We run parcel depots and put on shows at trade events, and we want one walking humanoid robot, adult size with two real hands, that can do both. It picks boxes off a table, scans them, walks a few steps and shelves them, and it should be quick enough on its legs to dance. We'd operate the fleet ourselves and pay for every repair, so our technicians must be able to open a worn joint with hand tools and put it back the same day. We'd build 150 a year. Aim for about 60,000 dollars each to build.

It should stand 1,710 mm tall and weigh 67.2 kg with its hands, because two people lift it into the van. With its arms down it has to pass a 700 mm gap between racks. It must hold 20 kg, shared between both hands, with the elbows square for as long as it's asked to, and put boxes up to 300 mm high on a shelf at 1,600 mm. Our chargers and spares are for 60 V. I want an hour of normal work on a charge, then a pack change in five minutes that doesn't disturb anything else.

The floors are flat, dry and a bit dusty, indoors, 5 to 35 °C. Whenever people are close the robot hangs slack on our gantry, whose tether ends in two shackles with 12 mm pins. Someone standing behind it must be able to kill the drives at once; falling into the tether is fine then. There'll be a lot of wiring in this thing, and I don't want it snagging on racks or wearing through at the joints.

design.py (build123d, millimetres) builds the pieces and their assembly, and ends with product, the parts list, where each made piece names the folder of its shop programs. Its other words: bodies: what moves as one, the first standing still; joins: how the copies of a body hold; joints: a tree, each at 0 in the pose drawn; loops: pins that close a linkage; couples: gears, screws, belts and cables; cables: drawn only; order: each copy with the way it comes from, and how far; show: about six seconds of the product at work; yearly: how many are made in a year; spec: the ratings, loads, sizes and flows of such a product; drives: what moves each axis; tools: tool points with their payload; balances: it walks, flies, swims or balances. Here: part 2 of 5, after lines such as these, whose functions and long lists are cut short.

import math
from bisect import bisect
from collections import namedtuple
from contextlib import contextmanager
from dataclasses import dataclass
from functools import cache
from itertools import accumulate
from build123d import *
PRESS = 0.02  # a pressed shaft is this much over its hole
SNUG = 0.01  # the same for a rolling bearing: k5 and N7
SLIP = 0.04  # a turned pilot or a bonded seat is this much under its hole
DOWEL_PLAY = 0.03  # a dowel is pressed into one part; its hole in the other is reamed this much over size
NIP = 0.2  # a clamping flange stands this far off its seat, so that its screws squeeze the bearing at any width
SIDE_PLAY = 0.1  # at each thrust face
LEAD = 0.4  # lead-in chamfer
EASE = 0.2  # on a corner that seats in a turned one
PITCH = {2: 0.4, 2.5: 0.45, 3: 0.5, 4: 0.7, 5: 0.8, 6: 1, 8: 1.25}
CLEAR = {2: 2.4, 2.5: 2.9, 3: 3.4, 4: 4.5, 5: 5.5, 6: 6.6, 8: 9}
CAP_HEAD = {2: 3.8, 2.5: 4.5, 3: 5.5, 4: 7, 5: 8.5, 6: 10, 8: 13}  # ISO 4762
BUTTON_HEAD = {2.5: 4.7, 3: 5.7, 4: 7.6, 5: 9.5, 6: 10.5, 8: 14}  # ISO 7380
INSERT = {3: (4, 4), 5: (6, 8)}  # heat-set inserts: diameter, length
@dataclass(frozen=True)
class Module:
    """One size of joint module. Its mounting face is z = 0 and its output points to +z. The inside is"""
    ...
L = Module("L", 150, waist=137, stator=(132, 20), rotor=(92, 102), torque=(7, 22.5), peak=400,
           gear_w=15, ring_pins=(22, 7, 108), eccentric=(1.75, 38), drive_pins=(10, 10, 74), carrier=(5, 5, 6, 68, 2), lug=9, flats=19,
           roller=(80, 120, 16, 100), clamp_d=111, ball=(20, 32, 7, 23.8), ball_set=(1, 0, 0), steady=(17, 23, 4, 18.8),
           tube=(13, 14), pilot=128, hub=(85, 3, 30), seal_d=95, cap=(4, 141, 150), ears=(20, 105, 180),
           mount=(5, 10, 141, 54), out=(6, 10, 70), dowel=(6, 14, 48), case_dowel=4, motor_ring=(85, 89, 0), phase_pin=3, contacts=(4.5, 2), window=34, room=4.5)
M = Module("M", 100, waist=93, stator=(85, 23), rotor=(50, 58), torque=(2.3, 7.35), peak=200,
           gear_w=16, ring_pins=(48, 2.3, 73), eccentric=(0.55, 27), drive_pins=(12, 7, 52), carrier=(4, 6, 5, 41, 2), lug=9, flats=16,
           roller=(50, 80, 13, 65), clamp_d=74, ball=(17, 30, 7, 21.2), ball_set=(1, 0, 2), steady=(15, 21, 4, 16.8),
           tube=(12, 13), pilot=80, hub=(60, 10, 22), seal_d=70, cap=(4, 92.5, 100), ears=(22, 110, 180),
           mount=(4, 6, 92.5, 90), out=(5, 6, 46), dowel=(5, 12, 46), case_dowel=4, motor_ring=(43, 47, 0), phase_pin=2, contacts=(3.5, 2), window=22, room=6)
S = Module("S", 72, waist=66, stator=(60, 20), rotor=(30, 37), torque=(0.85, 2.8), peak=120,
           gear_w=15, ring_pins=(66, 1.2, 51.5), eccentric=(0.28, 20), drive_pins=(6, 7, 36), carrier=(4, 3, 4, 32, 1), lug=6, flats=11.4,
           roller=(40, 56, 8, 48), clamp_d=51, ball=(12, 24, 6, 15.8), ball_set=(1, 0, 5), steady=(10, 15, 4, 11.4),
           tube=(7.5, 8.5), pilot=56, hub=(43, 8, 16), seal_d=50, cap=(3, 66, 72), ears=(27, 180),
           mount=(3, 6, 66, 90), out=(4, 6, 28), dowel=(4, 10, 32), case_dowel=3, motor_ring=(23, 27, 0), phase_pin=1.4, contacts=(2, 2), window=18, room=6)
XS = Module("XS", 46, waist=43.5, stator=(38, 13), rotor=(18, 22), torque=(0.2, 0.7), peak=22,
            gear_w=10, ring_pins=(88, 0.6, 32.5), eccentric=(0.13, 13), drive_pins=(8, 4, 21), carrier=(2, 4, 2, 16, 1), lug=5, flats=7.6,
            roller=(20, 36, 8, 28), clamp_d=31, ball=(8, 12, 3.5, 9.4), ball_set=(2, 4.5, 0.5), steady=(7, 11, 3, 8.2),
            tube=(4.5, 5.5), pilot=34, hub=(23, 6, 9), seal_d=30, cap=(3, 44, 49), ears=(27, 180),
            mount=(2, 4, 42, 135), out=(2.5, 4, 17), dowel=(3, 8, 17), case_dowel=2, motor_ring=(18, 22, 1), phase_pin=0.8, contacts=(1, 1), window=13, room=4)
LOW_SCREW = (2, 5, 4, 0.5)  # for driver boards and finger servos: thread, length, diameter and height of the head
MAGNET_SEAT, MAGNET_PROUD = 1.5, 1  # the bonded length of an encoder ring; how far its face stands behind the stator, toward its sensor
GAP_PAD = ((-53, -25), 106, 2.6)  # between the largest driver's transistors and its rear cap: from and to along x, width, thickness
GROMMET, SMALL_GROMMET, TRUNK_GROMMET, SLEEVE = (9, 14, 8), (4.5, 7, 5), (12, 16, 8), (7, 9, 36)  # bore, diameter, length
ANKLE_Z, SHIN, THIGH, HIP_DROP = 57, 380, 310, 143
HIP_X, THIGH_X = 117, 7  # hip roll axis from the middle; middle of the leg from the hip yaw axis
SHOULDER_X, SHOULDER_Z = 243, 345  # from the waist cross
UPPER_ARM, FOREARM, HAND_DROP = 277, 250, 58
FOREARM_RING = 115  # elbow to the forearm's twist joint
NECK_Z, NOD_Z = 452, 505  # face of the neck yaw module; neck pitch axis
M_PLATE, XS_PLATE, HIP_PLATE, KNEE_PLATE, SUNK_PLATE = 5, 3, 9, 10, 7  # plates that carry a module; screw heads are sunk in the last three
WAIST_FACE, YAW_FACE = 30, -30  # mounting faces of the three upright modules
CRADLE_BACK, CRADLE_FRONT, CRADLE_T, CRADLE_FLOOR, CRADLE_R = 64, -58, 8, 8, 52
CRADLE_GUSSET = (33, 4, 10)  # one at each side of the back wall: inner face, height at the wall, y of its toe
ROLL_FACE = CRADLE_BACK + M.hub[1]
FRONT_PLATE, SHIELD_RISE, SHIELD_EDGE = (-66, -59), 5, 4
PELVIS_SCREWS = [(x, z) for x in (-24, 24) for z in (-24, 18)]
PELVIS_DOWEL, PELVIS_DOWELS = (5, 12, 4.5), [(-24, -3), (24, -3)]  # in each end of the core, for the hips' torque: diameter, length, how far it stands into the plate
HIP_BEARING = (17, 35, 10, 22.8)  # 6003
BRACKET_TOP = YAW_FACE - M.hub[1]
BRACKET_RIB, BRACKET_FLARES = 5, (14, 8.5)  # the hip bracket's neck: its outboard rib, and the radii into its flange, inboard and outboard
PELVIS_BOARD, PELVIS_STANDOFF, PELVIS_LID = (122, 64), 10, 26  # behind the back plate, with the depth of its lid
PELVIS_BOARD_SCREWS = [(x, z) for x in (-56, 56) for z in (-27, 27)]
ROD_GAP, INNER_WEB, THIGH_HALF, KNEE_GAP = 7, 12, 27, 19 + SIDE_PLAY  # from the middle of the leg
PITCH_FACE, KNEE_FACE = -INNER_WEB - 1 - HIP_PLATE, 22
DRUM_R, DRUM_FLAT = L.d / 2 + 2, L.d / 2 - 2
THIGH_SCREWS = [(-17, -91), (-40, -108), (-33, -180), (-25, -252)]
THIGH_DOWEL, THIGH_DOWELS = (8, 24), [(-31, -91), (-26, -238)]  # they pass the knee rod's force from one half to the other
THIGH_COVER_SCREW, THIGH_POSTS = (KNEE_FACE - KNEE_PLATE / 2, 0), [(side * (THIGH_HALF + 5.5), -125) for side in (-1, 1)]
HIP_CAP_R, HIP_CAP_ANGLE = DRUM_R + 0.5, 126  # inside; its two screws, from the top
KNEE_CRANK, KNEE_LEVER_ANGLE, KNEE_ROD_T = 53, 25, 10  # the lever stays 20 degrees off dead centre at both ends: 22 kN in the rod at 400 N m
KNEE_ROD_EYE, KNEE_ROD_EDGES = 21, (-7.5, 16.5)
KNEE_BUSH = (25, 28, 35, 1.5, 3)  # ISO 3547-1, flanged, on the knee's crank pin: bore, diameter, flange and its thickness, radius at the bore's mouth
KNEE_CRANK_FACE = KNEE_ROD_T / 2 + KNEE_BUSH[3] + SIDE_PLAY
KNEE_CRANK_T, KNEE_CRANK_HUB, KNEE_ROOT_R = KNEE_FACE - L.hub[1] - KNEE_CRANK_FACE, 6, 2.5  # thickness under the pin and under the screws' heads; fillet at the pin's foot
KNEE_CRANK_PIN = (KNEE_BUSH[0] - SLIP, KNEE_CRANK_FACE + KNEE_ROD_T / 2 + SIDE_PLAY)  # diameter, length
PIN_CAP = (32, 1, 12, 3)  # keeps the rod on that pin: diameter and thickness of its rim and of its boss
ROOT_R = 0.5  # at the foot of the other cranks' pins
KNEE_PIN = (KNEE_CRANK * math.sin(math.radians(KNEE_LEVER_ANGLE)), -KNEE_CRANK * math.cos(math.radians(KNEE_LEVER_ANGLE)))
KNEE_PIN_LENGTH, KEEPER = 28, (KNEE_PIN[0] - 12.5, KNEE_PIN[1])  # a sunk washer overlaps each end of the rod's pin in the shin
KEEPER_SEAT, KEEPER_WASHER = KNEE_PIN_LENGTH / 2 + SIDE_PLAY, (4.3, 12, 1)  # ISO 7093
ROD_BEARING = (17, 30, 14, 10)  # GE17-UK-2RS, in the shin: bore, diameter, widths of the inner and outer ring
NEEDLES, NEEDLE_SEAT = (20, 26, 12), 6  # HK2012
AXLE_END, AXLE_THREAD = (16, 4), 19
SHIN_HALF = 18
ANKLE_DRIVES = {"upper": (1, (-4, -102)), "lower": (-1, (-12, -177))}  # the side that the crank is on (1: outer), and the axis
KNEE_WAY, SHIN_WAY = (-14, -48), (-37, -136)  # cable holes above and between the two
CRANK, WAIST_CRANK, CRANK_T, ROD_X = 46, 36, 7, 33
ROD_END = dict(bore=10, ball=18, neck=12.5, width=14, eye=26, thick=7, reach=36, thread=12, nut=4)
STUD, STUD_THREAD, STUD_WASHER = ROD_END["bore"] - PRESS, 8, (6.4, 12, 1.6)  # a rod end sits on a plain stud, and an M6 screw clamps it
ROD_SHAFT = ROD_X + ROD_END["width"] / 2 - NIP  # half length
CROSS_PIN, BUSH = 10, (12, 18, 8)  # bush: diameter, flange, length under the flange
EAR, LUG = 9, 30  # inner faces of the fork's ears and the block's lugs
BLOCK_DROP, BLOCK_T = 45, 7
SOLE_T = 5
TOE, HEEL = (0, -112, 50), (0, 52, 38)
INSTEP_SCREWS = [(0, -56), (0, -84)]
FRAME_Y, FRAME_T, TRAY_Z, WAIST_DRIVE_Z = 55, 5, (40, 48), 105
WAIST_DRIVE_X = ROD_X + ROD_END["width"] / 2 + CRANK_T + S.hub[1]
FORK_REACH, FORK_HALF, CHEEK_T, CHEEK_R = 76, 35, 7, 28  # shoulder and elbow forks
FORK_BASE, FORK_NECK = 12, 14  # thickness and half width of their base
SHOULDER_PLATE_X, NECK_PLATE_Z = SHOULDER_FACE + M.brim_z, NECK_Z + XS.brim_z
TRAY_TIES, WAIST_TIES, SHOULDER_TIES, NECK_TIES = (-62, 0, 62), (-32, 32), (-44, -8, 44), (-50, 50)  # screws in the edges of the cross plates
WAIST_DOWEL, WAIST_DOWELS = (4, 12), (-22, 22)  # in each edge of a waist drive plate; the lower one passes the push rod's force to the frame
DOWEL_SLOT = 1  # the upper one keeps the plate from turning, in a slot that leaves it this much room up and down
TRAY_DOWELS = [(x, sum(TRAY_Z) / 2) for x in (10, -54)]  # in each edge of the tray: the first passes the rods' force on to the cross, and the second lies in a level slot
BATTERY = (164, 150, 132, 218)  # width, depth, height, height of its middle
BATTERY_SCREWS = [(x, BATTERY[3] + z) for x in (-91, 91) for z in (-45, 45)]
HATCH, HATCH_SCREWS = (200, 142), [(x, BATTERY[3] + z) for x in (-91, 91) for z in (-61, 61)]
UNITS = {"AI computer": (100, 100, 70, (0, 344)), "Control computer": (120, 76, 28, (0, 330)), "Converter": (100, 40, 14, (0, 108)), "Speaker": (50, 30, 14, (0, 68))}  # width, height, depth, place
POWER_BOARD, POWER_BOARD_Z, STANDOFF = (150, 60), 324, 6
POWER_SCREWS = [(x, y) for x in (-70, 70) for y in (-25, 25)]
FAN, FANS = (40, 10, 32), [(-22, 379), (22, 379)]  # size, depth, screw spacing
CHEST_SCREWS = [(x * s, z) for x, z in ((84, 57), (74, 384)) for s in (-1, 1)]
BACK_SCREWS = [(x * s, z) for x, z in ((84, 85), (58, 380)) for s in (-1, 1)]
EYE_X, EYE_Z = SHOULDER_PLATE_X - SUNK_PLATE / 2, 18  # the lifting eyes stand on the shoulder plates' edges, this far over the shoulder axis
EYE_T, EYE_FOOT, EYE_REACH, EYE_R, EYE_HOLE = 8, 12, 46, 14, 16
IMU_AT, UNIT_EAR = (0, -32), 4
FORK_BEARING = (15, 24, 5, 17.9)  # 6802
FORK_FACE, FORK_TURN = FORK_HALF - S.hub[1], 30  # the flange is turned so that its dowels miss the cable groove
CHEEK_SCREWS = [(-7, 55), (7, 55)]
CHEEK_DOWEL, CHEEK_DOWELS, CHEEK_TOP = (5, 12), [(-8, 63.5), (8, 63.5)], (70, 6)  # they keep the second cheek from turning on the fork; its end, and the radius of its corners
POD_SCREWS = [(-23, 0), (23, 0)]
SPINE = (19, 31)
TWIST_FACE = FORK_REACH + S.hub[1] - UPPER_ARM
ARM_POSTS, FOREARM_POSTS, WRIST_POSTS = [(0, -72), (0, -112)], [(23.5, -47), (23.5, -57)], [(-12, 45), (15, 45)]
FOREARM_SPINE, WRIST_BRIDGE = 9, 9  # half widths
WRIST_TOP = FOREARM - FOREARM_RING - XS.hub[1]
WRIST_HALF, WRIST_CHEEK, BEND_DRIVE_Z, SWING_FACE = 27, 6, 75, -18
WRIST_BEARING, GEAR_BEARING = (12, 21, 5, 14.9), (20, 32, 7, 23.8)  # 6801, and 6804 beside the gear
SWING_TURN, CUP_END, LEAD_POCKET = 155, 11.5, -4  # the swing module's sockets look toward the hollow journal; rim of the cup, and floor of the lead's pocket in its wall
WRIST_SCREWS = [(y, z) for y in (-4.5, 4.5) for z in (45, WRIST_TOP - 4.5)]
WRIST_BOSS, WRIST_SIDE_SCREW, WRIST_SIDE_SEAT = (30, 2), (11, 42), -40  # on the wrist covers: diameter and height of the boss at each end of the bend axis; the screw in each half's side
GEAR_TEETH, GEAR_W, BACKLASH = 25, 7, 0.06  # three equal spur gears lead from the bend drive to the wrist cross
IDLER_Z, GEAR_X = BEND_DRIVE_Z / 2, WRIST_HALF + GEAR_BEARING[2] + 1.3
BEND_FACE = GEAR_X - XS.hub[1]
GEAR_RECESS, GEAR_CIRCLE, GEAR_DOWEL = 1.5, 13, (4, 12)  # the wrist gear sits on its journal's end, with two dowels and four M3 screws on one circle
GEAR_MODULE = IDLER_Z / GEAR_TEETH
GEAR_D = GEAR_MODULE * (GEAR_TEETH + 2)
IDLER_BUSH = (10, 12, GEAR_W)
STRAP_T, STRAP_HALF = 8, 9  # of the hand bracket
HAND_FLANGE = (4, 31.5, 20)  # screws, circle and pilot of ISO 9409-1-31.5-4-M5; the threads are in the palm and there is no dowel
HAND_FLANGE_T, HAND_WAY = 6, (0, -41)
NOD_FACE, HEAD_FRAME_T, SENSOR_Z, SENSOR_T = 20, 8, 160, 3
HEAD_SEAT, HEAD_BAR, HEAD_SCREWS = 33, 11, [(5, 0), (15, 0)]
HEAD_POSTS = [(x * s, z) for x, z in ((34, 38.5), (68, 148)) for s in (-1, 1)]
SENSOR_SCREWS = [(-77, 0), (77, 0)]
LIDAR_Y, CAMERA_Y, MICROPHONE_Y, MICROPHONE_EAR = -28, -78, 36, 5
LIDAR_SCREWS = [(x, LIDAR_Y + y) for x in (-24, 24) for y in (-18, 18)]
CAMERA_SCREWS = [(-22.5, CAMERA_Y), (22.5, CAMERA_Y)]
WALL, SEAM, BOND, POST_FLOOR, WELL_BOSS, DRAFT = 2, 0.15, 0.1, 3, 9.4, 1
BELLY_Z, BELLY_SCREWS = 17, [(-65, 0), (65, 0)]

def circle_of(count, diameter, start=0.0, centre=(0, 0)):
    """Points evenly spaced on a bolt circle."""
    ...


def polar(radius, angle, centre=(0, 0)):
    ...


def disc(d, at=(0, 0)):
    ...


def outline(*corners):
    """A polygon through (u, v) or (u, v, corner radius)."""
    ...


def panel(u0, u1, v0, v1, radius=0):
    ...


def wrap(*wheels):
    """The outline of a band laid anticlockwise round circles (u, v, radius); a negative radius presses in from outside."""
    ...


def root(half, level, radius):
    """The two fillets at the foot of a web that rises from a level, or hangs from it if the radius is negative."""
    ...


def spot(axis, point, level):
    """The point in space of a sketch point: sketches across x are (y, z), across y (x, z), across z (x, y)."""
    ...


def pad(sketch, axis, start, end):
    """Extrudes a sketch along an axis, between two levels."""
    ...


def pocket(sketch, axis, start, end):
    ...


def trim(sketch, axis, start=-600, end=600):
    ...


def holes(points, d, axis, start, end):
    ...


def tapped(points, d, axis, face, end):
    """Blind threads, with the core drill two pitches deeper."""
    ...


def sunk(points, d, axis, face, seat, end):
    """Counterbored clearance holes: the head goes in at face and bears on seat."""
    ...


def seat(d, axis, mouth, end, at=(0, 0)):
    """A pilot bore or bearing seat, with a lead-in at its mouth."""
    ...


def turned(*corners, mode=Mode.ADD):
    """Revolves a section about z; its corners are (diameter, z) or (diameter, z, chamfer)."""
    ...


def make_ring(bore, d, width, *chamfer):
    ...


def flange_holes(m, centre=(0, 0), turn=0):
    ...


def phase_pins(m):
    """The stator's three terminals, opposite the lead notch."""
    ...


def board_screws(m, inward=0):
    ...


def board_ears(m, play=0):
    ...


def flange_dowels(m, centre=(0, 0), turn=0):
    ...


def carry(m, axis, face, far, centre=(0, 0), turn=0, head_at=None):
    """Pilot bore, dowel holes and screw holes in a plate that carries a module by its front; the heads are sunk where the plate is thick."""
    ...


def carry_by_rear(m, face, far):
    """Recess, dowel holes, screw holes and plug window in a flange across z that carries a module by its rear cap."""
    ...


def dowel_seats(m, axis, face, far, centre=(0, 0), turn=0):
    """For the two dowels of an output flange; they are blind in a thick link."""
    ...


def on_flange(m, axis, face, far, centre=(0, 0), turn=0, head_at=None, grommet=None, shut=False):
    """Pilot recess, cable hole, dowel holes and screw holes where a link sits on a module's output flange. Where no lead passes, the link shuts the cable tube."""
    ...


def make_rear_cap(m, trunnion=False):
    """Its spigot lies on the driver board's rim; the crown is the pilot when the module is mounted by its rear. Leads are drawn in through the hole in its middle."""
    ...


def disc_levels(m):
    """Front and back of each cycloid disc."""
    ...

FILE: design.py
def make_cycloid_discs(m):
    """Both discs and their spacer. They are drawn centred, at the roots of their lobes and with the bore that the eccentric sweeps"""
    (count, pin, circle), (throw, cam), levels = m.drive_pins, m.eccentric, disc_levels(m)
    d = m.ring_pins[2] - m.ring_pins[1] - 2 * throw
    with BuildPart() as part:
        for front, back in levels:
            pad(disc(d), "z", front, back)
        pad(disc(d - 2), "z", levels[0][1], levels[1][0])
        holes([(0, 0)], cam + 2 * throw + 0.1, "z", m.carrier_z, m.gear_z)
        holes(circle_of(count, circle, 180 / count), pin + 2 * throw, "z", m.carrier_z, m.gear_z)
    return part.part


def make_eccentric(m):
    """Two cams half a turn apart, each with its rollers, on a sleeve that spaces the rotor bearings."""
    (throw, cam), bore = m.eccentric, m.ball[0] - PRESS
    with BuildPart() as part:
        pad(disc(m.ball[3] - 0.4), "z", *m.sleeve_z)
        for side, (front, back) in zip((1, -1), disc_levels(m)):
            pad(disc(cam, (side * throw, 0)), "z", front - 0.1, back)
        pocket((disc(bore) & panel(-m.flats / 2, m.flats / 2, -bore, bore)).face(), "z", *m.sleeve_z)
    return part.part


def make_gap_pad():
    (x0, x1), width, thickness = GAP_PAD
    with BuildPart() as part:
        pad((panel(x0, x1, -width / 2, width / 2) & disc(2 * L.phase_r - 8)).face(), "z", 0, thickness)
    return part.part


def make_driver_board(m):
    with BuildPart() as part:
        for sketch in (disc(m.board_d), *board_ears(m)):
            pad(sketch, "z", 0, m.board_t)
        holes(board_screws(m), LOW_SCREW[0] + 0.1, "z", 0, m.board_t)
        holes([(0, 0)], m.tube[0] + 1, "z", 0, m.board_t)
        holes(phase_pins(m), m.phase_pin + 0.2, "z", 0, m.board_t)
    return part.part


def make_inner_ring(bearing):
    bore, _, width, land = bearing
    return make_ring(bore, land, width, EASE)


def make_outer_ring(bearing):
    _, d, width, land = bearing
    return make_ring(land + 0.1, d, width, EASE)


def make_screw(standard, d, length):
    head, high = (CAP_HEAD[d], d) if standard == "ISO4762" else (BUTTON_HEAD[d], 0.55 * d)
    with BuildPart() as part:
        crown = [(head, high, d / 10)] if standard == "ISO4762" else [(head, 0.15 * high), (0.85 * head, 0.6 * high), (0.55 * head, high)]
        turned((0, -length), (d, -length, 0.12 * d), (d, 0), (head, 0), *crown, (0, high))
        pocket(outline(*circle_of(6, 0.85 * d)), "z", high, 0.45 * high)
    return part.part


def make_low_screw():
    d, length, head, high = LOW_SCREW
    with BuildPart() as part:
        turned((0, -length), (d, -length, 0.12 * d), (d, 0), (head, 0), (head, high, EASE), (0, high))
        pocket(outline(*circle_of(6, 0.7 * d)), "z", high, -high)
    return part.part


def make_trunnion_cap():
    """The rear cap of a module that sits in a fork; its stub runs in the second cheek."""
    return make_rear_cap(S, trunnion=True)


def make_rotor(m):
    return make_ring(*m.rotor, m.stator[1] - 1)


def make_seal(m):
    """Drawn free: the lip is stretched over the output flange, and the case is squeezed into the bearing cover."""
    lip, case = m.hub[0] - 0.3, m.seal_d + 0.3
    with BuildPart() as part:
        turned((lip, 0.6), (lip + 1.2, 0.4), (lip + 4, 2), (case - 2.6, 2), (case - 2.6, 0), (case, 0), (case, 3), (lip + 3, 3), (lip, 1.2))
    return part.part


def make_motor_encoder_ring(m):
    """Bonded into the rotor's cup; on the smallest module it sits round the cup, to leave the inside to the output's ring."""
    bore, d, _ = m.motor_ring
    return make_ring(bore, d - SLIP, m.motor_ring_t)


def make_output_encoder_ring(m):
    return make_ring(m.tube[1] + SLIP, m.output_ring_d, MAGNET_SEAT + MAGNET_PROUD)


def make_insert(d):
    with BuildPart() as part:
        turned((d, 0), (INSERT[d][0], 0), (INSERT[d][0], -INSERT[d][1]), (d, -INSERT[d][1]))
    return part.part


# ================================================================ pelvis and hips
def make_pelvis_core():
    """A bridge that carries the waist yaw module and ties the front plate to the back plate."""
    top, front, back = WAIST_FACE + M_PLATE, FRONT_PLATE[1], ROLL_FACE - M_PLATE
    with BuildPart() as part:
        pad(wrap((0, 0, 52), (28, back - 4, 4), (-28, back - 4, 4), (0, 0, 52), (-28, front + 4, 4), (28, front + 4, 4)), "z", WAIST_FACE, top)
        for y0, y1 in ((front, front + 8), (back - 10, back)):
            pad(panel(-32, 32, y0, y1, 4), "z", -32, WAIST_FACE)
            holes(PELVIS_SCREWS, 6, "y", y0, y1)
            holes(PELVIS_DOWELS, PELVIS_DOWEL[0], "y", y0, y1)
        pad(panel(-32, 32, M.d / 2 + 1, back, 4), "z", WAIST_FACE - 7, WAIST_FACE)
        carry(M, "z", WAIST_FACE, top, turn=90)
    return part.part


def make_pelvis_back_plate():
    with BuildPart() as part:
        pad(wrap((HIP_X, 0, 52), (50, 75, -40), (-50, 75, -40), (-HIP_X, 0, 52), (-50, -75, -40), (50, -75, -40)), "y", ROLL_FACE - M_PLATE, ROLL_FACE)
        for side in (-1, 1):
            carry(M, "y", ROLL_FACE, ROLL_FACE - M_PLATE, (side * HIP_X, 0), 90)
            pocket(panel(side * 46 - 9, side * 46 + 9, -22, 22, 8), "y", 0, ROLL_FACE)
        holes(PELVIS_SCREWS, CLEAR[6], "y", 0, ROLL_FACE)
        holes(PELVIS_DOWELS, PELVIS_DOWEL[0] + DOWEL_PLAY, "y", 0, ROLL_FACE)
        holes(PELVIS_BOARD_SCREWS, 3, "y", 0, ROLL_FACE)
    return part.part


def make_pelvis_lid():
    """Covers the pelvis board and holds it on its spacers; the leads leave through a notch above and one below"""
    (w, h), board = (size / 2 + 0.5 for size in PELVIS_BOARD), PELVIS_STANDOFF + Module.board_t
    with BuildPart() as part:
        pad(panel(-w - WALL, w + WALL, -h - WALL, h + WALL, 3), "y", 0.5, PELVIS_LID)
        pocket(panel(-w, w, -h, h, 1), "y", 0, PELVIS_LID - WALL)
        pocket(panel(-47, 47, -50, 50), "y", 0, board + 10)
        for p in PELVIS_BOARD_SCREWS:
            pad(disc(WELL_BOSS, p), "y", board, PELVIS_LID)
        sunk(PELVIS_BOARD_SCREWS, 3, "y", PELVIS_LID, board + POST_FLOOR, board)
    return part.part


def make_pelvis_front_plate():
    """Its two raised shields hold the front bearings of the hip cradles."""
    front, back = FRONT_PLATE
    half = [(34, -40, 14), (50, -18, 10), (HIP_X, -18), (HIP_X, 40), (48, 40, 10), (34, 56, 10)]
    shield = [(-38, -40, 18), (40, -40, 24), (58, 6, 50), (48, 54, 16), (-52, 54, 12), (-56, -6, 40)]
    with BuildPart() as part:
        for side in (-1, 1):
            pad(outline(*((side * (HIP_X + x), z, r) for x, z, r in shield)), "y", front - SHIELD_RISE, back)
        fillet(part.edges().group_by(Axis.Y)[0], SHIELD_EDGE)
        pad(outline(*half, *((-c[0], *c[1:]) for c in half[::-1])), "y", front, back)
        for side in (-1, 1):
            pocket((panel(side * HIP_X - 42, side * HIP_X + 42, -31, 45, 14) - disc(HIP_BEARING[1] + 10, (side * HIP_X, 0))).face(), "y", back, front - 2)
            seat(HIP_BEARING[1] - SNUG, "y", back, back - HIP_BEARING[2], (side * HIP_X, 0))
            holes([(side * HIP_X, 0)], HIP_BEARING[1] - 4, "y", front - SHIELD_RISE, back)
        sunk(PELVIS_SCREWS, 6, "y", front, front + 4, back)
        holes(PELVIS_DOWELS, PELVIS_DOWEL[0] + DOWEL_PLAY, "y", back, back - PELVIS_DOWEL[2] - 1)
    return part.part


def make_hip_cradle():
    """Rolls between the roll module and the front bearing, and carries the yaw module. Two gussets lead the roll torque from the back wall into the floor."""
    floor, tongue, wall, (side, high, toe) = YAW_FACE - CRADLE_FLOOR, CRADLE_FRONT + 7, CRADLE_BACK - CRADLE_T, CRADLE_GUSSET
    plan = wrap((0, 0, CRADLE_R), (CRADLE_R - 14, wall, CRADLE_T), (14 - CRADLE_R, wall, CRADLE_T), (0, 0, CRADLE_R), (-14, CRADLE_FRONT + 4, 4), (14, CRADLE_FRONT + 4, 4))
    with BuildPart() as part:
        pad(outline((toe - 12, floor), (CRADLE_BACK, floor), (CRADLE_BACK, 40), (wall, 40), (wall, high, 6.5), (toe, YAW_FACE, 20), (toe - 12, YAW_FACE)), "x", -CRADLE_R - 1, CRADLE_R + 1)
        trim(wrap((0, 0, 29), (-CRADLE_R, high - 4, 4), (-CRADLE_R, floor, 4), (CRADLE_R, floor, 4), (CRADLE_R, high - 4, 4)), "y")
        trim(plan, "z")
        holes([(0, 0)], M.d + 1.2, "z", YAW_FACE, 40)
        pocket(panel(-side, side, 0, wall, 6.5), "z", YAW_FACE, 40)
        pad(plan, "z", floor, YAW_FACE)
        pad(outline((-14, floor), (14, floor), (14, 14, 14), (-14, 14, 14)), "y", CRADLE_FRONT, tongue)
        pad(disc(HIP_BEARING[3] - 0.4), "y", FRONT_PLATE[1], CRADLE_FRONT)
        pad(disc(HIP_BEARING[0] + SNUG), "y", FRONT_PLATE[1] - HIP_BEARING[2] - 1, CRADLE_FRONT)
        chamfer(part.edges().sort_by(Axis.Y)[0], LEAD)
        carry(M, "z", YAW_FACE, floor, turn=90)
        on_flange(M, "y", CRADLE_BACK, wall, shut=True)
        holes([(0, -M.out[2] / 2)], 9.5, "y", CRADLE_FRONT, tongue)  # for the driver
    return part.part


def hip_cap_screw(side):
    """On the hip bracket's rim, looking inward."""
    angle = 90 + side * HIP_CAP_ANGLE
    return Plane(spot("x", polar(DRUM_R, angle, (0, -HIP_DROP)), THIGH_X + PITCH_FACE + HIP_PLATE / 2), z_dir=spot("x", polar(-1, angle), 0))


def make_hip_bracket():
    """Hangs on the yaw flange and carries the hip pitch module; turned round, it serves the other leg. Its neck flares into the flange between the screws' heads."""
    face, centre, under = THIGH_X + PITCH_FACE, (0, -HIP_DROP), BRACKET_TOP - CRADLE_T
    rim, neck, head, (inboard, outboard) = M.hub[0] / 2, 31, BUTTON_HEAD[M.out[0]] / 2 + 0.75, BRACKET_FLARES
    back, rib = face + HIP_PLATE + BRACKET_RIB, M.out[2] / 2 - head
    flange = outline((rim, -neck, rim), (rim, neck, rim), (-rim, neck, 14), (-rim, -neck, 14))
    with BuildPart() as part:
        pad(flange, "z", under, BRACKET_TOP)
        pad(outline((face - inboard, under), (face, under, inboard), (face, under - inboard), (face + HIP_PLATE, under - inboard), (face + HIP_PLATE, BRACKET_TOP), (face - inboard, BRACKET_TOP)), "y", -neck, neck)
        trim(flange, "z")
        for x, y in flange_holes(M):
            if x < face:
                pocket(panel(y - head - 1.2, y + head + 1.2, under - 2 * inboard, under, 2.1), "x", -rim, face)
        pad(wrap((*centre, DRUM_R), (neck + 27, -56, -25), (neck - 2, under + 2, 2), (2 - neck, under + 2, 2), (-neck - 27, -56, -25)), "x", face, face + HIP_PLATE)
        pad(outline((face, BRACKET_TOP), (face, -HIP_DROP), (back, -HIP_DROP), (back, under, outboard), (back + outboard, under), (back + outboard, BRACKET_TOP)), "y", -rib, rib)
        trim(panel(-DRUM_FLAT, DRUM_FLAT, -300, 0), "x")
        on_flange(M, "z", BRACKET_TOP, under, shut=True)
        carry(L, "x", face, back, centre, 90, head_at=face + HIP_PLATE - L.mount[0])
        for side in (-1, 1):
            rim = hip_cap_screw(side)
            add([Solid.make_cylinder(1.5, 7, rim), Solid.make_cylinder((3 - PITCH[3]) / 2, 9, rim)], mode=Mode.SUBTRACT)
    return part.part


# ================================================================ legs
def thigh_outline(side):
    """The inner half's drum is cut back to a fan, which passes the hip bracket's rib."""
    drum = [(0, 0, DRUM_R)] if side > 0 else [(*polar(DRUM_R - 12, -48), 12), (0, 0, L.hub[0] / 2), (*polar(DRUM_R - 12, -132), 12)]
    return wrap(*drum, (-106, -112, -60), (0, -THIGH, 25), (106, -150, -80))


def thigh_half(side, web):
    """What both halves of the left thigh frame share: a drum, a channel with its wall in front, and a cheek of the knee."""
    pad(thigh_outline(side), "x", 0, side * THIGH_HALF)
    trim(panel(-DRUM_FLAT, DRUM_FLAT, -400, 100), "x")
    pocket(disc(2 * DRUM_R + 12), "x", side * web, side * THIGH_HALF)
    pocket(outline((-100, 100), (-100, -84), (-9, -84, 6), (-9, -98, 6), (-35, -98, 8), (-18, -262, 5), (-100, -262), (-100, -400), (100, -400), (100, 100)), "x", 0, side * ROD_GAP)
    pocket(outline((-26.5, -180, 6), (-18, -262, 5), (-100, -262), (-100, -400), (100, -400), (100, -180)), "x", 0, side * KNEE_GAP)
    pocket(outline((-35, -98, 8), (-18, -262, 8), (15, -262, 8), (15, -98, 8)), "x", 0, side * (THIGH_HALF - 3))
    seat(AXLE_END[0], "x", side * KNEE_GAP, side * (KNEE_GAP + AXLE_END[1] + 0.2), (0, -THIGH))
    holes([(0, -THIGH)], CLEAR[8], "x", 0, side * THIGH_HALF)


@cache
def make_inner_thigh_left():
    """A deep rib in front of the knee rod takes the leg's sideways moment from the channel to the hub."""
    hub, rib = PITCH_FACE + L.hub[1], KNEE_CRANK_FACE - 1
    with BuildPart() as part:
        thigh_half(-1, INNER_WEB)
        pad(outline((-DRUM_R, 19), (-16, 19, 8), (-16, -11, 8), (-8, -19, 8), (-9, -83.5, 3), (-DRUM_R, -83.5)), "x", -ROD_GAP, rib)
        pad(panel(-DRUM_R, -9, -91, -70), "x", -ROD_GAP, 0)
        trim(thigh_outline(-1), "x")
        pad(disc(L.hub[0]), "x", hub, -INNER_WEB)
        on_flange(L, "x", hub, rib, head_at=-ROD_GAP - 6)
        tapped(THIGH_SCREWS, 5, "x", 0, -12)
        holes(THIGH_DOWELS, THIGH_DOWEL[0], "x", 0, -THIGH_DOWEL[1] / 2 - 1)
    return part.part


@cache
def make_outer_thigh_left():
    with BuildPart() as part:
        thigh_half(1, KNEE_FACE)
        holes([(0, 0)], 2 * DRUM_R + 1, "x", 0, KNEE_FACE - KNEE_PLATE)
        carry(L, "x", KNEE_FACE, KNEE_FACE - KNEE_PLATE, turn=-90)
        sunk(THIGH_SCREWS, 5, "x", THIGH_HALF, THIGH_HALF - 7, 0)
        holes(THIGH_DOWELS, THIGH_DOWEL[0] + DOWEL_PLAY, "x", 0, THIGH_DOWEL[1] / 2 + 1)
        for side in (-1, 1):
            tapped([THIGH_COVER_SCREW], 3, "y", side * DRUM_FLAT, side * (DRUM_FLAT - 7))
    return part.part


def crank_pin(d, at, foot, length, radius=ROOT_R):
    """A pin on the face of a crank, with a fillet at its foot and a lead-in at its tip."""
    r, top = d / 2, foot + length
    section = outline((0, foot - 1), (r + radius + 0.5, foot - 1), (r + radius + 0.5, foot), (r, foot, radius), (r, top - LEAD), (r - LEAD, top), (0, top))
    add(Pos(*at) * Solid.revolve(Plane.XZ * section, 360, Axis.Z))

def make_knee_crank(stock=0.0):
    """A broad sector, thick under the pin, which spreads the pin's overturning moment over the flange. stock is what the pin keeps on its diameter until it is ground."""
    top, tip, pin, (d, length), rim = KNEE_CRANK_T, 10, (KNEE_CRANK, 0), KNEE_CRANK_PIN, L.hub[0] / 2
    with BuildPart() as part:
        pad(wrap((0, 0, rim), (*polar(KNEE_CRANK, -24), tip), (*pin, KNEE_BUSH[2] / 2), (*polar(KNEE_CRANK, 24), tip)), "z", 0, top)
        pocket((disc(L.d) - disc(L.pilot - 1.4)).face(), "z", 0, KNEE_PLATE - L.hub[1] + 0.7)
        pocket(panel(-rim, 8, -rim - 1, rim + 1), "z", KNEE_CRANK_HUB, top)
        crank_pin(d + stock, pin, top, length, KNEE_ROOT_R)
        holes([pin], PIN_CAP[2] + 0.2, "z", top + length - PIN_CAP[3], top + length)
        tapped([pin], 4, "z", top + length - PIN_CAP[3], top + length - PIN_CAP[3] - 8)
        seat(L.hub[2], "z", 0, top)
        holes(flange_dowels(L), L.dowel[0] + DOWEL_PLAY, "z", 0, top)
        sunk(flange_holes(L), L.out[0], "z", top, KNEE_CRANK_HUB, 0)
    return part.part


def make_pin_cap():
    """Its boss is screwed down into the end of the knee's crank pin, and holds the screw's head."""
    d, rim, boss, depth = PIN_CAP
    with BuildPart() as part:
        turned((CLEAR[4], -depth), (boss, -depth, LEAD), (boss, 0), (d, 0), (d, rim, EASE), (BUTTON_HEAD[4] + 0.6, rim), (BUTTON_HEAD[4] + 0.6, -depth / 2), (CLEAR[4], -depth / 2))
    return part.part


def make_knee_rod():
    """Its shank is set back, to pass the knee axle when the leg is straight."""
    half, eye, front, back = KNEE_ROD_T / 2, KNEE_ROD_EYE, KNEE_ROD_EDGES[0] - 20, KNEE_ROD_EDGES[1] + 40
    with BuildPart() as part:
        pad(wrap((0, 0, eye), (front, -35, -20), (front, 35 - THIGH, -20), (0, -THIGH, eye), (back, 30 - THIGH, -40), (back, -30, -40)), "x", -half, half)
        seat(ROD_BEARING[1] - PRESS, "x", half, -half, (0, -THIGH))
        for side in (-1, 1):
            seat(KNEE_BUSH[1], "x", side * half, 0)
    return part.part


def make_knee_axle():
    d, end, core = AXLE_END[0] - SLIP, KNEE_GAP + AXLE_END[1], 8 - PITCH[8]
    half = [(core, end - AXLE_THREAD), (8, end - AXLE_THREAD), (8, end), (d, end, LEAD), (d, KNEE_GAP), (NEEDLES[0] - SLIP, KNEE_GAP, LEAD)]
    with BuildPart() as part:
        turned(*half, *((c[0], -c[1], *c[2:]) for c in half[::-1]))
    return part.part


@cache
def make_shin_left():
    """A fork for the knee, two drums for the ankle drives, a waisted shank and a fork for the ankle cross."""
    upper, lower = ((*centre, S.d / 2 + 5) for _, centre in ANKLE_DRIVES.values())
    slot = ROD_BEARING[2] / 2 + SIDE_PLAY
    with BuildPart() as part:
        pad(wrap((0, 0, 19), upper, lower, (-214, -345, -200), (0, -SHIN, 13), (134, -300, -120), lower, upper, (*KNEE_PIN, ROD_BEARING[0])), "x", -SHIN_HALF, SHIN_HALF)
        for side, centre in ANKLE_DRIVES.values():
            face = side * (SHIN_HALF - SUNK_PLATE)
            holes([centre], S.d + 0.6, "x", -side * SHIN_HALF, face)
            carry(S, "x", face, side * SHIN_HALF, centre, 180)
            pocket(outline((-34, -226, 6), (-7, -335, 5), (7, -335, 5), (15, -226, 6)), "x", side * 4, side * SHIN_HALF)
            seat(NEEDLES[1] - 2 * PRESS, "x", side * SHIN_HALF, side * NEEDLE_SEAT)
            pocket(wrap((*KNEE_PIN, ROD_BEARING[0] / 2 + 1.5), (*KEEPER, KEEPER_WASHER[1] / 2 + 0.5)), "x", side * KEEPER_SEAT, side * SHIN_HALF)
            tapped([KEEPER], 4, "x", side * KEEPER_SEAT, 0)
        holes([(0, 0)], NEEDLES[1] - 3, "x", -SHIN_HALF, SHIN_HALF)
        pocket(panel(-slot, slot, -88, 40, 4.5), "y", 0.5, 60)
        pocket(panel(-EAR, EAR, -SHIN - 30, 27 - SHIN, 5), "y", -60, 60)
        holes([KNEE_PIN], ROD_BEARING[0], "x", -SHIN_HALF, SHIN_HALF)
        holes([(0, -SHIN)], BUSH[0], "x", -SHIN_HALF, SHIN_HALF)
        holes([SHIN_WAY, KNEE_WAY], SLEEVE[1], "x", -SHIN_HALF, SHIN_HALF)
    return part.part


def make_cross():
    long, wide = (face - 1 - SIDE_PLAY for face in (LUG, EAR))
    with BuildPart() as part:
        pad(panel(-long, long, -9, 9, 1.5), "x", -wide, wide)
        holes([(0, 0)], CROSS_PIN, "x", -EAR, EAR)
        for side in (-1, 1):
            holes([(0, 0)], CROSS_PIN, "y", side * LUG, side * 12)
    return part.part


def make_pivot_block():
    """Two lugs for the cross, and behind them the bar for the shaft that the two push rods pull on."""
    floor, bar, end = BLOCK_T - BLOCK_DROP, ROD_X - ROD_END["width"] / 2, LUG + BUSH[2]
    with BuildPart() as part:
        pad(outline((-15, -end), (15, -end), (29, -16, 20), (29, 16, 20), (15, end), (-15, end), (-29, 16, 20), (-29, -16, 20)), "z", -BLOCK_DROP, floor)
        for side in (-1, 1):
            pad(outline((-11, -17, 10), (-15, -28, 10), (-15, floor), (15, floor), (15, -28, 10), (11, -17, 10), (11, 11, 11), (-11, 11, 11)), "y", side * LUG, side * end)
        pad(panel(-11, 11, -11, 11), "y", LUG, CRANK + 10)
        pad(disc(14, (CRANK, 0)), "x", -bar, bar)
        on_flange(M, "z", -BLOCK_DROP, floor, turn=90, grommet=TRUNK_GROMMET)
        holes([(0, 0)], BUSH[0], "y", -60, 60)
        holes([(CRANK, 0)], ROD_END["bore"], "x", -bar, bar)
    return part.part


def make_crank(throw=CRANK):
    top = CRANK_T + ROD_END["width"] - NIP
    with BuildPart() as part:
        pad(wrap((0, 0, S.out[2] / 2 + 6.5), (throw, 0, 8)), "z", 0, CRANK_T)
        crank_pin(STUD, (throw, 0), CRANK_T, top - CRANK_T)
        on_flange(S, "z", 0, CRANK_T, head_at=CRANK_T - 4, shut=True)
        tapped([(throw, 0)], 6, "z", top, top - STUD_THREAD)
    return part.part


def make_rod_shaft():
    """Passes through the pivot block and both rod ends."""
    half = [(0, ROD_SHAFT - STUD_THREAD - 5), (6 - PITCH[6], ROD_SHAFT - STUD_THREAD - 5), (6 - PITCH[6], ROD_SHAFT - STUD_THREAD), (6, ROD_SHAFT - STUD_THREAD), (6, ROD_SHAFT), (STUD, ROD_SHAFT, LEAD)]
    with BuildPart() as part:
        turned(*half, *((c[0], -c[1], *c[2:]) for c in half[::-1]))
    return part.part


def rod_between(span):
    """M8 at both ends, for rod ends whose balls are a span apart."""
    start = ROD_END["reach"] - ROD_END["thread"]
    neck = ROD_END["reach"] + ROD_END["nut"] + 4
    with BuildPart() as part:
        turned((0, start), (8, start, 0.8), (8, neck), (10, neck, 0.6), (10, span - neck, 0.6), (8, span - neck), (8, span - start, 0.8), (0, span - start))
    return part.part


def make_foot_plate():
    top = ANKLE_Z - BLOCK_DROP - SOLE_T
    with BuildPart() as part:
        pad(wrap(TOE, HEEL), "z", 0, top)
        pad(disc(M.hub[2] - SLIP), "z", top, top + M.pilot_h)
        chamfer(part.edges().sort_by(Axis.Z)[-1], LEAD)
        holes(flange_holes(M, turn=90), 5, "z", 0, top)
        sunk(INSTEP_SCREWS, 3, "z", 0, 3.5, top)
        for side in (-1, 1):
            pocket(panel(side * 10, side * 32, -134, -48, 8), "z", 3, top)
    return part.part


def make_sole():
    with BuildPart() as part:
        pad(wrap(TOE, HEEL), "z", 0, SOLE_T)
        holes(INSTEP_SCREWS, 11, "z", 0, SOLE_T)  # for the driver
    return part.part


# ================================================================ torso frame
def edge_threads(points):
    for side in (-1, 1):
        tapped(points, 4, "y", side * FRAME_Y, side * (FRAME_Y - 9))


def edge_dowels(points):
    for side in (-1, 1):
        holes(points, WAIST_DOWEL[0], "y", side * FRAME_Y, side * (FRAME_Y + FRAME_T - WAIST_DOWEL[1] - 1))


def make_waist_tray():
    """The floor of the torso, with the fork that pitches on the waist cross."""
    low, top = TRAY_Z
    with BuildPart() as part:
        pad(panel(-72, 72, -FRAME_Y, FRAME_Y, 4), "z", low, top)
        for side in (-1, 1):
            pad(outline((-13, low), (-13, -13, 13), (13, -13, 13), (13, low)), "x", side * EAR, side * SHIN_HALF)
            pocket(panel(side * ROD_X - 15, side * ROD_X + 15, 19, 80, 7), "z", low, top)
            pocket(panel(side * 28, side * 54, -42, 12, 7), "z", low, top)  # air and cables
        holes([(0, 0)], BUSH[0], "x", -SHIN_HALF, SHIN_HALF)
        holes(unit_ears(24, IMU_AT) + BELLY_SCREWS, 3, "z", low, top)
        edge_threads([(x, (low + top) / 2) for x in TRAY_TIES])
        edge_dowels(TRAY_DOWELS)
    return part.part


def make_waist_drive_plate():
    with BuildPart() as part:
        pad(panel(-41, 41, -FRAME_Y, FRAME_Y, 3), "z", 0, SUNK_PLATE)
        carry(S, "z", 0, SUNK_PLATE, turn=90)
        edge_threads([(x, SUNK_PLATE / 2) for x in WAIST_TIES])
        edge_dowels([(x, SUNK_PLATE / 2) for x in WAIST_DOWELS])
    return part.part


def make_shoulder_plate():
    with BuildPart() as part:
        pad(panel(-58, 55, -FRAME_Y, FRAME_Y, 3), "z", -SUNK_PLATE, 0)
        carry_by_rear(M, 0, -SUNK_PLATE)
        holes([(0, 0)], 54, "z", -SUNK_PLATE, 0)
        edge_threads([(x, -SUNK_PLATE / 2) for x in SHOULDER_TIES])
    return part.part


def make_neck_plate():
    with BuildPart() as part:
        pad(panel(-57, 57, -FRAME_Y, FRAME_Y, 3), "z", -SUNK_PLATE, 0)
        carry_by_rear(XS, 0, -SUNK_PLATE)
        holes([(0, 0)], SMALL_GROMMET[1], "z", -SUNK_PLATE, 0)
        for side in (-1, 1):
            pocket(panel(side * 34, side * 80, -34, 34, 10), "z", -SUNK_PLATE, 0)
        edge_threads([(x, -SUNK_PLATE / 2) for x in NECK_TIES])
    return part.part


def frame_ties():
    """Where the front and rear frames are screwed to the tray and the plates between them."""
    return ([(x, sum(TRAY_Z) / 2) for x in TRAY_TIES] + [(x, NECK_PLATE_Z - SUNK_PLATE / 2) for x in NECK_TIES]
            + [(s * (WAIST_DRIVE_X - SUNK_PLATE / 2), WAIST_DRIVE_Z + z) for s in (-1, 1) for z in WAIST_TIES]
            + [(s * (SHOULDER_PLATE_X - SUNK_PLATE / 2), SHOULDER_Z + z) for s in (-1, 1) for z in SHOULDER_TIES])


def frame_dowels():
    """The dowels that stand in reamed holes of a frame, and those in slots of the same width, each with its slot's angle from x."""
    lower, upper = ([(s * (WAIST_DRIVE_X - SUNK_PLATE / 2), WAIST_DRIVE_Z + z) for s in (-1, 1)] for z in WAIST_DOWELS)
    return [*lower, TRAY_DOWELS[0]], [*((at, 90) for at in upper), (TRAY_DOWELS[1], 0)]


def unit_ears(width, centre=(0, 0)):
    return [(centre[0] + side * (width / 2 + 5), centre[1]) for side in (-1, 1)]


def torso_frame():
    width, _, height, middle = BATTERY
    half = [(92, TRAY_Z[0] - 2, 10), (102, 160, 40), (102, NECK_PLATE_Z - 12, 8), (84, NECK_PLATE_Z + 2, 8)]
    pad(outline(*half, *((-x, z, r) for x, z, r in half[::-1])), "y", 0, FRAME_T)
    pocket(panel(-width / 2 - 0.5, width / 2 + 0.5, middle - height / 2, middle + height / 2 + 1, 6), "y", 0, FRAME_T)
    holes(frame_ties(), CLEAR[4], "y", 0, FRAME_T)
    d, (reamed, slots) = WAIST_DOWEL[0] + DOWEL_PLAY, frame_dowels()
    holes(reamed, d, "y", 0, FRAME_T)
    for at, angle in slots:
        pocket(wrap(*((*polar(end * DOWEL_SLOT, angle, at), d / 2) for end in (-1, 1))), "y", 0, FRAME_T)


def make_front_frame():
    with BuildPart() as part:
        torso_frame()
        holes([p for width, _, _, at in UNITS.values() for p in unit_ears(width, at)], 3, "y", 0, FRAME_T)
        holes(CHEST_SCREWS, CLEAR[3], "y", 0, FRAME_T)
        pocket(panel(-44, 44, 298, 392, 10), "y", 0, FRAME_T)
        for side in (-1, 1):
            pocket(panel(side * 63, side * 86, 70, 140, 8), "y", 0, FRAME_T)
    return part.part


def fan_screws(centre=(0, 0)):
    return circle_of(2, FAN[2] * math.sqrt(2), 45, centre)


def make_rear_frame():
    with BuildPart() as part:
        torso_frame()
        pocket(panel(-45, 45, 54, 143, 8), "y", 0, FRAME_T)
        holes(FANS, FAN[0] - 3, "y", 0, FRAME_T)
        holes([p for at in FANS for p in fan_screws(at)] + BACK_SCREWS + HATCH_SCREWS + [(x, POWER_BOARD_Z + z) for x, z in POWER_SCREWS], 3, "y", 0, FRAME_T)
        holes(BATTERY_SCREWS, 4, "y", 0, FRAME_T)
        holes(CHEST_SCREWS, 10, "y", 0, FRAME_T)  # for the driver
        pocket(panel(-58, 58, 297, 348, 4), "y", 0, FRAME_T)
        for side in (-1, 1):
            pocket(panel(side * 60, side * 77, 70, 140, 8), "y", 0, FRAME_T)
    return part.part


def make_lifting_eye():
    """The tether loads it in its own plane, and three screws lead that through the rear frame into the edge of a shoulder plate"""
    low, high, tip = SHOULDER_TIES[0] - 6, SHOULDER_TIES[-1] + 6, EYE_REACH + EYE_R
    with BuildPart() as part:
        pad(outline((0, low), (EYE_FOOT, low), (EYE_FOOT, EYE_Z - EYE_R, 7), (tip, EYE_Z - EYE_R, EYE_R), (tip, EYE_Z + EYE_R, EYE_R), (EYE_FOOT, EYE_Z + EYE_R, 7), (EYE_FOOT, high), (0, high)),
            "x", -EYE_T / 2, EYE_T / 2)
        for side in (-1, 1):
            seat(EYE_HOLE, "x", side * EYE_T / 2, 0, (EYE_REACH, EYE_Z))
        holes([(0, z) for z in SHOULDER_TIES], CLEAR[4], "y", 0, EYE_FOOT)
    return part.part


# ================================================================ arms
def cheek_outline(top, r=3):
    return wrap((0, 0, CHEEK_R), (FORK_NECK + 30, 48, -30), (FORK_NECK - r, top - r, r), (r - FORK_NECK, top - r, r), (-FORK_NECK - 30, 48, -30))


def fork(m):
    """Its base sits on the flange of the module before it; its cheek takes the flange of the next. A groove leads the cable from one bore to the other."""
    outer, under, edge = FORK_HALF + CHEEK_T, FORK_REACH - FORK_BASE, FORK_NECK - 2
    with BuildPart() as part:
        pad(cheek_outline(60), "x", FORK_HALF, outer)
        pad(outline((outer, 52), (outer, 64), (FORK_HALF - 2, FORK_REACH), (3 - FORK_HALF, FORK_REACH), (-FORK_HALF, FORK_REACH - 3), (-FORK_HALF, 49),
                    (CHEEK_T - FORK_HALF, 49), (CHEEK_T - FORK_HALF, under, 4.1), (FORK_HALF, under, 6), (FORK_HALF, 52)), "y", -FORK_NECK, FORK_NECK)
        reach = m.out[2] / 2 + 6
        pad(wrap((0, 0, reach), (-29, edge, 2), (-29, -edge, 2), (0, 0, reach), (29, -edge, 2), (29, edge, 2)), "z", under, FORK_REACH)
        on_flange(m, "z", FORK_REACH, under, head_at=FORK_REACH - CHEEK_T, grommet=GROMMET)
        holes(flange_holes(m), CAP_HEAD[m.out[0]] + 1, "z", under, under - 1)
        holes([(0, 0)], S.hub[2], "x", FORK_HALF, outer)
        sunk(flange_holes(S, turn=FORK_TURN), S.out[0], "x", outer, outer - 4, FORK_HALF)
        dowel_seats(S, "x", FORK_HALF, outer, turn=FORK_TURN)
        pocket(wrap((0, 0, 2.2), (0, 54, 2.2)), "x", outer - 4, outer)
        pocket(wrap((0, 45, 2.2), (0, 54, 2.2)), "x", FORK_HALF, outer)
        holes(POD_SCREWS, 3, "x", FORK_HALF, outer)
        holes(CHEEK_SCREWS, 4, "x", -FORK_HALF, 8 - FORK_HALF)
        holes(CHEEK_DOWELS, CHEEK_DOWEL[0] + DOWEL_PLAY, "x", -FORK_HALF, CHEEK_DOWEL[1] - CHEEK_T + 0.5 - FORK_HALF)
    return part.part


def make_fork_cheek():
    outer = -FORK_HALF - CHEEK_T
    with BuildPart() as part:
        pad(cheek_outline(*CHEEK_TOP), "x", outer, -FORK_HALF)
        seat(FORK_BEARING[1] - SNUG, "x", -FORK_HALF, -FORK_HALF - FORK_BEARING[2])
        holes([(0, 0)], FORK_BEARING[1] - 3, "x", outer, -FORK_HALF)
        sunk(CHEEK_SCREWS, 4, "x", outer, outer + 4, -FORK_HALF)
        holes(CHEEK_DOWELS, CHEEK_DOWEL[0], "x", outer, -FORK_HALF)
        holes(POD_SCREWS, 3, "x", outer, -FORK_HALF)
    return part.part


def arm_ring(margin=0):
    """The two circles of an arm frame's ring, which swells toward the spine."""
    return (0, 0, S.d / 2 + 1 + margin), (0, -6, S.d / 2 - 1 + margin)


def arm_frame(m, face, half):
    """A ring for the module in the fork, a spine, and a flange that carries the twist module by its rear."""
    brim = face - m.brim_z
    ring, swell = arm_ring()
    pad(wrap(ring, swell, (-half - 3.2, -42.3, -3.2), (2 - half, brim + 2, 2), (half - 2, brim + 2, 2), (half + 3.2, -42.3, -3.2), swell), "x", *SPINE)
    pocket(outline((-50, 50), (-50, -28), (50, -28), (50, 50)), "x", SPINE[0], FORK_FACE)
    holes([(0, 0)], S.d + 0.6, "x", SPINE[0], FORK_FACE)
    pad(wrap(ring, swell), "x", SPINE[1], FORK_FACE + SUNK_PLATE)
    pad(root(half, brim + SUNK_PLATE, 3.2), "x", *SPINE)
    rim = max(m.d + 3, m.cap[2] + 1) / 2
    pad(disc(2 * rim) if rim > SPINE[1] else wrap((0, 0, rim), (SPINE[1] - 1, -half - 3.2, 1), (SPINE[1] - 1, half + 3.2, 1)), "z", brim, brim + SUNK_PLATE)
    carry(S, "x", FORK_FACE, FORK_FACE + SUNK_PLATE, turn=-90)
    carry_by_rear(m, brim, brim + SUNK_PLATE)


def make_upper_arm_frame():
    with BuildPart() as part:
        arm_frame(S, TWIST_FACE, 16)
        pocket(panel(-9, 9, -103, -81, 6), "x", *SPINE)
        pocket(panel(-9, 9, -63, -46, 6), "x", *SPINE)
        holes(ARM_POSTS, CLEAR[3], "x", *SPINE)
    return part.part


def make_forearm_frame():
    with BuildPart() as part:
        arm_frame(XS, -FOREARM_RING, FOREARM_SPINE)
        holes(FOREARM_POSTS, CLEAR[3], "y", -20, 20)
    return part.part


def wrist_bearing_seat(side, bearing):
    seat(bearing[1] - SNUG, "x", side * WRIST_HALF, side * (WRIST_HALF + bearing[2]))
    holes([(0, 0)], bearing[1] - 3, "x", 0, side * 60)


def make_wrist_frame():
    """From the forearm's twist flange down one side to the wrist, with the ring for the bend drive, the idler's stub and two bridges to the other cheek."""
    outer, under, stub = BEND_FACE + XS_PLATE, WRIST_TOP - 5, GEAR_X + GEAR_W + SIDE_PLAY
    with BuildPart() as part:
        pad(wrap((0, BEND_DRIVE_Z, 25), (-17, 44, -8), (-7, 40, 2), (7, 40, 2), (17, 44, -8), (0, BEND_DRIVE_Z, 25), (17, 104, -8), (7, 112, 2), (-7, 112, 2), (-17, 104, -8)), "x", BEND_FACE, outer)
        pad(wrap((0, 0, 19.5), (WRIST_BRIDGE + 40, 34, -40), (WRIST_BRIDGE - 2, 48, 2), (2 - WRIST_BRIDGE, 48, 2), (-WRIST_BRIDGE - 40, 34, -40)), "x", WRIST_HALF, GEAR_X - 0.3)
        pad(outline((outer, 104), (outer, WRIST_TOP, 6), (-WRIST_HALF, WRIST_TOP), (-WRIST_HALF, under - 5), (-16, under - 5), (-16, under, 4.5), (21, under, 5), (21, 104)),
            "y", -WRIST_BRIDGE, WRIST_BRIDGE)
        pad(panel(-WRIST_HALF, BEND_FACE, 40, 50), "y", -WRIST_BRIDGE, WRIST_BRIDGE)
        pad(disc(IDLER_BUSH[0] - SLIP, (0, IDLER_Z)), "x", outer, stub)
        chamfer(part.edges().sort_by(Axis.X)[-1], LEAD)
        tapped([(0, IDLER_Z)], 4, "x", stub, stub - 8.2)
        on_flange(XS, "z", WRIST_TOP, under, grommet=SMALL_GROMMET)
        carry(XS, "x", BEND_FACE, outer, (0, BEND_DRIVE_Z))
        wrist_bearing_seat(1, GEAR_BEARING)
        tapped(WRIST_SCREWS, 3, "x", -WRIST_HALF, 8 - WRIST_HALF)
        holes(WRIST_POSTS, CLEAR[3], "y", -20, 20)
        holes(flange_holes(XS), 4.5, "z", 40, 50)  # for the driver
    return part.part


def wrist_side_screw(side):
    return side * WRIST_SIDE_SCREW[0], WRIST_SIDE_SCREW[1]


def make_wrist_cheek():
    outer, ears = -WRIST_HALF - WRIST_CHEEK, [wrist_side_screw(side) for side in (-1, 1)]
    half = [(WRIST_BRIDGE + 16, 25, -16), (*ears[1], 4), (WRIST_BRIDGE + 16, WRIST_SIDE_SCREW[1] + 16, -16), (WRIST_BRIDGE - 2, WRIST_TOP - 2, 2)]
    with BuildPart() as part:
        pad(wrap((0, 0, 16), *half, *((-y, z, r) for y, z, r in half[::-1])), "x", outer, -WRIST_HALF)
        wrist_bearing_seat(-1, WRIST_BEARING)
        sunk(WRIST_SCREWS, 3, "x", outer, -WRIST_HALF - 3, -WRIST_HALF)
        holes(ears, 3, "x", outer, -WRIST_HALF)
    return part.part


def gear_dowels(turn=0):
    return circle_of(2, GEAR_CIRCLE, turn)


def gear_screws(turn=0):
    return gear_dowels(turn + 60) + gear_dowels(turn - 60)


def make_wrist_cross():
    """A cup for the swing module, with the two journals of the bend axis. The large one carries the gear; the hand's lead passes through the other, so that it only twists."""
    front, end, flat = SWING_FACE - XS_PLATE, GEAR_X + GEAR_RECESS, WRIST_HALF - 2.5
    with BuildPart() as part:
        pad(wrap((0, 0, 26), (-flat, 8, 2), (-flat, -8, 2), (0, 0, 26), (flat, -12.5, 2), (flat, 12.5, 2)), "y", front, CUP_END)
        pad(disc(WRIST_BEARING[3] - 0.4), "x", -WRIST_HALF, 0)
        pad(disc(WRIST_BEARING[0] + SNUG), "x", -WRIST_HALF - WRIST_BEARING[2], 0)
        pad(disc(GEAR_BEARING[3] - 1.2), "x", 0, WRIST_HALF)
        pad(disc(GEAR_BEARING[0] + SNUG), "x", 0, end)
        chamfer([part.edges().sort_by(Axis.X)[k] for k in (0, -1)], LEAD)
        holes([(0, 0)], XS.d + 0.6, "y", SWING_FACE, 20)
        carry(XS, "y", SWING_FACE, front, turn=SWING_TURN)
        holes(gear_dowels(90), GEAR_DOWEL[0], "x", end, end - 8)
        tapped(gear_screws(90), 3, "x", end, end - 7.5)
        holes([(0, 0)], SMALL_GROMMET[1], "x", -WRIST_HALF - WRIST_CHEEK, 0)
        pocket(outline((-15, -7), (-flat - 1, -7, 3.2), (-flat - 1, 7.5), (-30, 7.5), (-30, 15), (-15, 15)), "y", LEAD_POCKET, CUP_END)
    return part.part


def gear_outline():
    """Involute teeth of 20 degrees; one points along x."""
    pitch_r, pressure = GEAR_MODULE * GEAR_TEETH / 2, math.radians(20)
    base, tip, floor = pitch_r * math.cos(pressure), GEAR_D / 2, pitch_r - 1.25 * GEAR_MODULE
    involute = lambda r: math.tan(a := math.acos(min(1, base / r))) - a
    half = lambda r: math.degrees((math.pi * GEAR_MODULE / 2 - BACKLASH) / (2 * pitch_r) + involute(pitch_r) - involute(r))
    radii, spacing, edges = [base + (tip - base) * (k / 5) ** 2 for k in range(6)], 360 / GEAR_TEETH, []
    foot = half(base) + 0.8
    for middle in (k * spacing for k in range(GEAR_TEETH)):
        for side in (-1, 1):
            edges += [Edge.make_spline([Vector(polar(r, middle + side * half(r))) for r in radii]), Edge.make_line(polar(floor, middle + side * foot), polar(base, middle + side * half(base)))]
        edges += [Edge.make_three_point_arc(*(polar(tip, middle + side * half(tip)) for side in (-1, 0, 1))), Edge.make_line(polar(floor, middle + foot), polar(floor, middle + spacing - foot))]
    return Face(Wire(edges))


def gear(blank):
    pad(disc(GEAR_D) if blank else gear_outline(), "z", 0, GEAR_W)


def make_drive_gear(blank=False):
    with BuildPart() as part:
        gear(blank)
        on_flange(XS, "z", 0, GEAR_W, turn=90, head_at=5)
    return part.part


def make_idler_gear(blank=False):
    with BuildPart() as part:
        gear(blank)
        seat(IDLER_BUSH[1], "z", 0, GEAR_W)
    return part.part


def make_wrist_gear(blank=False):
    with BuildPart() as part:
        gear(blank)
        seat(GEAR_BEARING[0] + SNUG + SLIP, "z", 0, GEAR_RECESS)
        holes(gear_dowels(), GEAR_DOWEL[0] + DOWEL_PLAY, "z", 0, GEAR_W)
        holes(gear_screws(), CLEAR[3], "z", 0, GEAR_W)
    return part.part

def make_hand_bracket():
    hub, top, half = SWING_FACE - XS.hub[1], HAND_FLANGE_T - HAND_DROP, STRAP_HALF
    face = hub - STRAP_T
    with BuildPart() as part:
        pad(wrap((0, 0, 15), (-half - 20, -26, -20), (2 - half, top - 2, 2), (half - 2, top - 2, 2), (half + 20, -26, -20)), "y", face, hub)
        pad(wrap((0, 0, 21), (-half - 3.5, face + 2, 2), (half + 3.5, face + 2, 2)), "z", -HAND_DROP, top)
        pad(root(half, top, 3.2), "y", face, hub)
        on_flange(XS, "y", hub, face, head_at=hub - 5, grommet=SMALL_GROMMET)
        seat(HAND_FLANGE[2], "z", -HAND_DROP, top)
        holes([HAND_WAY], SMALL_GROMMET[1], "y", face, hub)
        holes(circle_of(HAND_FLANGE[0], HAND_FLANGE[1], 45), CLEAR[5], "z", -HAND_DROP, top)
    return part.part


# ================================================================ neck and head
def make_neck_yoke():
    base, hub = NECK_Z + XS.hub[1] - NOD_Z, NOD_FACE + XS.hub[1]
    with BuildPart() as part:
        pad(outline((-11, base), (11, base), (11, 11, 11), (-11, 11, 11)), "x", hub, hub + 5)
        pad(outline((-11, -11, 11), (hub, -11), (hub, 11), (-11, 11, 11)), "z", base, base + 5)
        on_flange(XS, "z", base, base + 5, grommet=SMALL_GROMMET)
        on_flange(XS, "x", hub, hub + 5, grommet=SMALL_GROMMET)
    return part.part


def make_nod_bracket():
    """A ring on the neck pitch module, with the seat for the head frame."""
    with BuildPart() as part:
        pad(wrap((0, 0, 24.5), (8, HEAD_SEAT - 2, 2), (-8, HEAD_SEAT - 2, 2)), "x", NOD_FACE, NOD_FACE + XS_PLATE)
        pad(panel(-8, 8, HEAD_SEAT - 8, HEAD_SEAT), "x", 0, NOD_FACE)
        carry(XS, "x", NOD_FACE, NOD_FACE + XS_PLATE)
        holes(HEAD_SCREWS, 3, "z", 0, HEAD_SEAT)
    return part.part


def make_head_frame():
    """Two horns that rise beside the face window to the sensor plate."""
    half = [(56, HEAD_SEAT, 20), (78, 72, 60), (86, 118, 60), (86, SENSOR_Z), (62, SENSOR_Z), (62, 141, 5), (80, 134, 5), (80, 116, 20), (71, 72, 40), (56, HEAD_SEAT + HEAD_BAR, 20)]
    with BuildPart() as part:
        pad(outline(*half, *((-c[0], *c[1:]) for c in half[::-1])), "y", -HEAD_FRAME_T / 2, HEAD_FRAME_T / 2)
        holes(HEAD_POSTS, CLEAR[3], "y", -10, 10)
        holes(HEAD_SCREWS, CLEAR[3], "z", HEAD_SEAT, HEAD_SEAT + HEAD_BAR)
        tapped(SENSOR_SCREWS, 4, "z", SENSOR_Z, SENSOR_Z - 9)
    return part.part


def make_sensor_plate():
    with BuildPart() as part:
        pad(wrap((77, 0, 8), (28, MICROPHONE_Y + 4, 8), (-28, MICROPHONE_Y + 4, 8), (-77, 0, 8), (-26, CAMERA_Y, 9), (26, CAMERA_Y, 9)), "z", 0, SENSOR_T)
        holes(SENSOR_SCREWS, CLEAR[4], "z", 0, SENSOR_T)
        holes(LIDAR_SCREWS + CAMERA_SCREWS, CLEAR[3], "z", 0, SENSOR_T)
        holes(unit_ears(44, (0, MICROPHONE_Y)), 3, "z", 0, SENSOR_T)
        holes([(-48, -6), (48, -6), (0, LIDAR_Y)], 22, "z", 0, SENSOR_T)
    return part.part
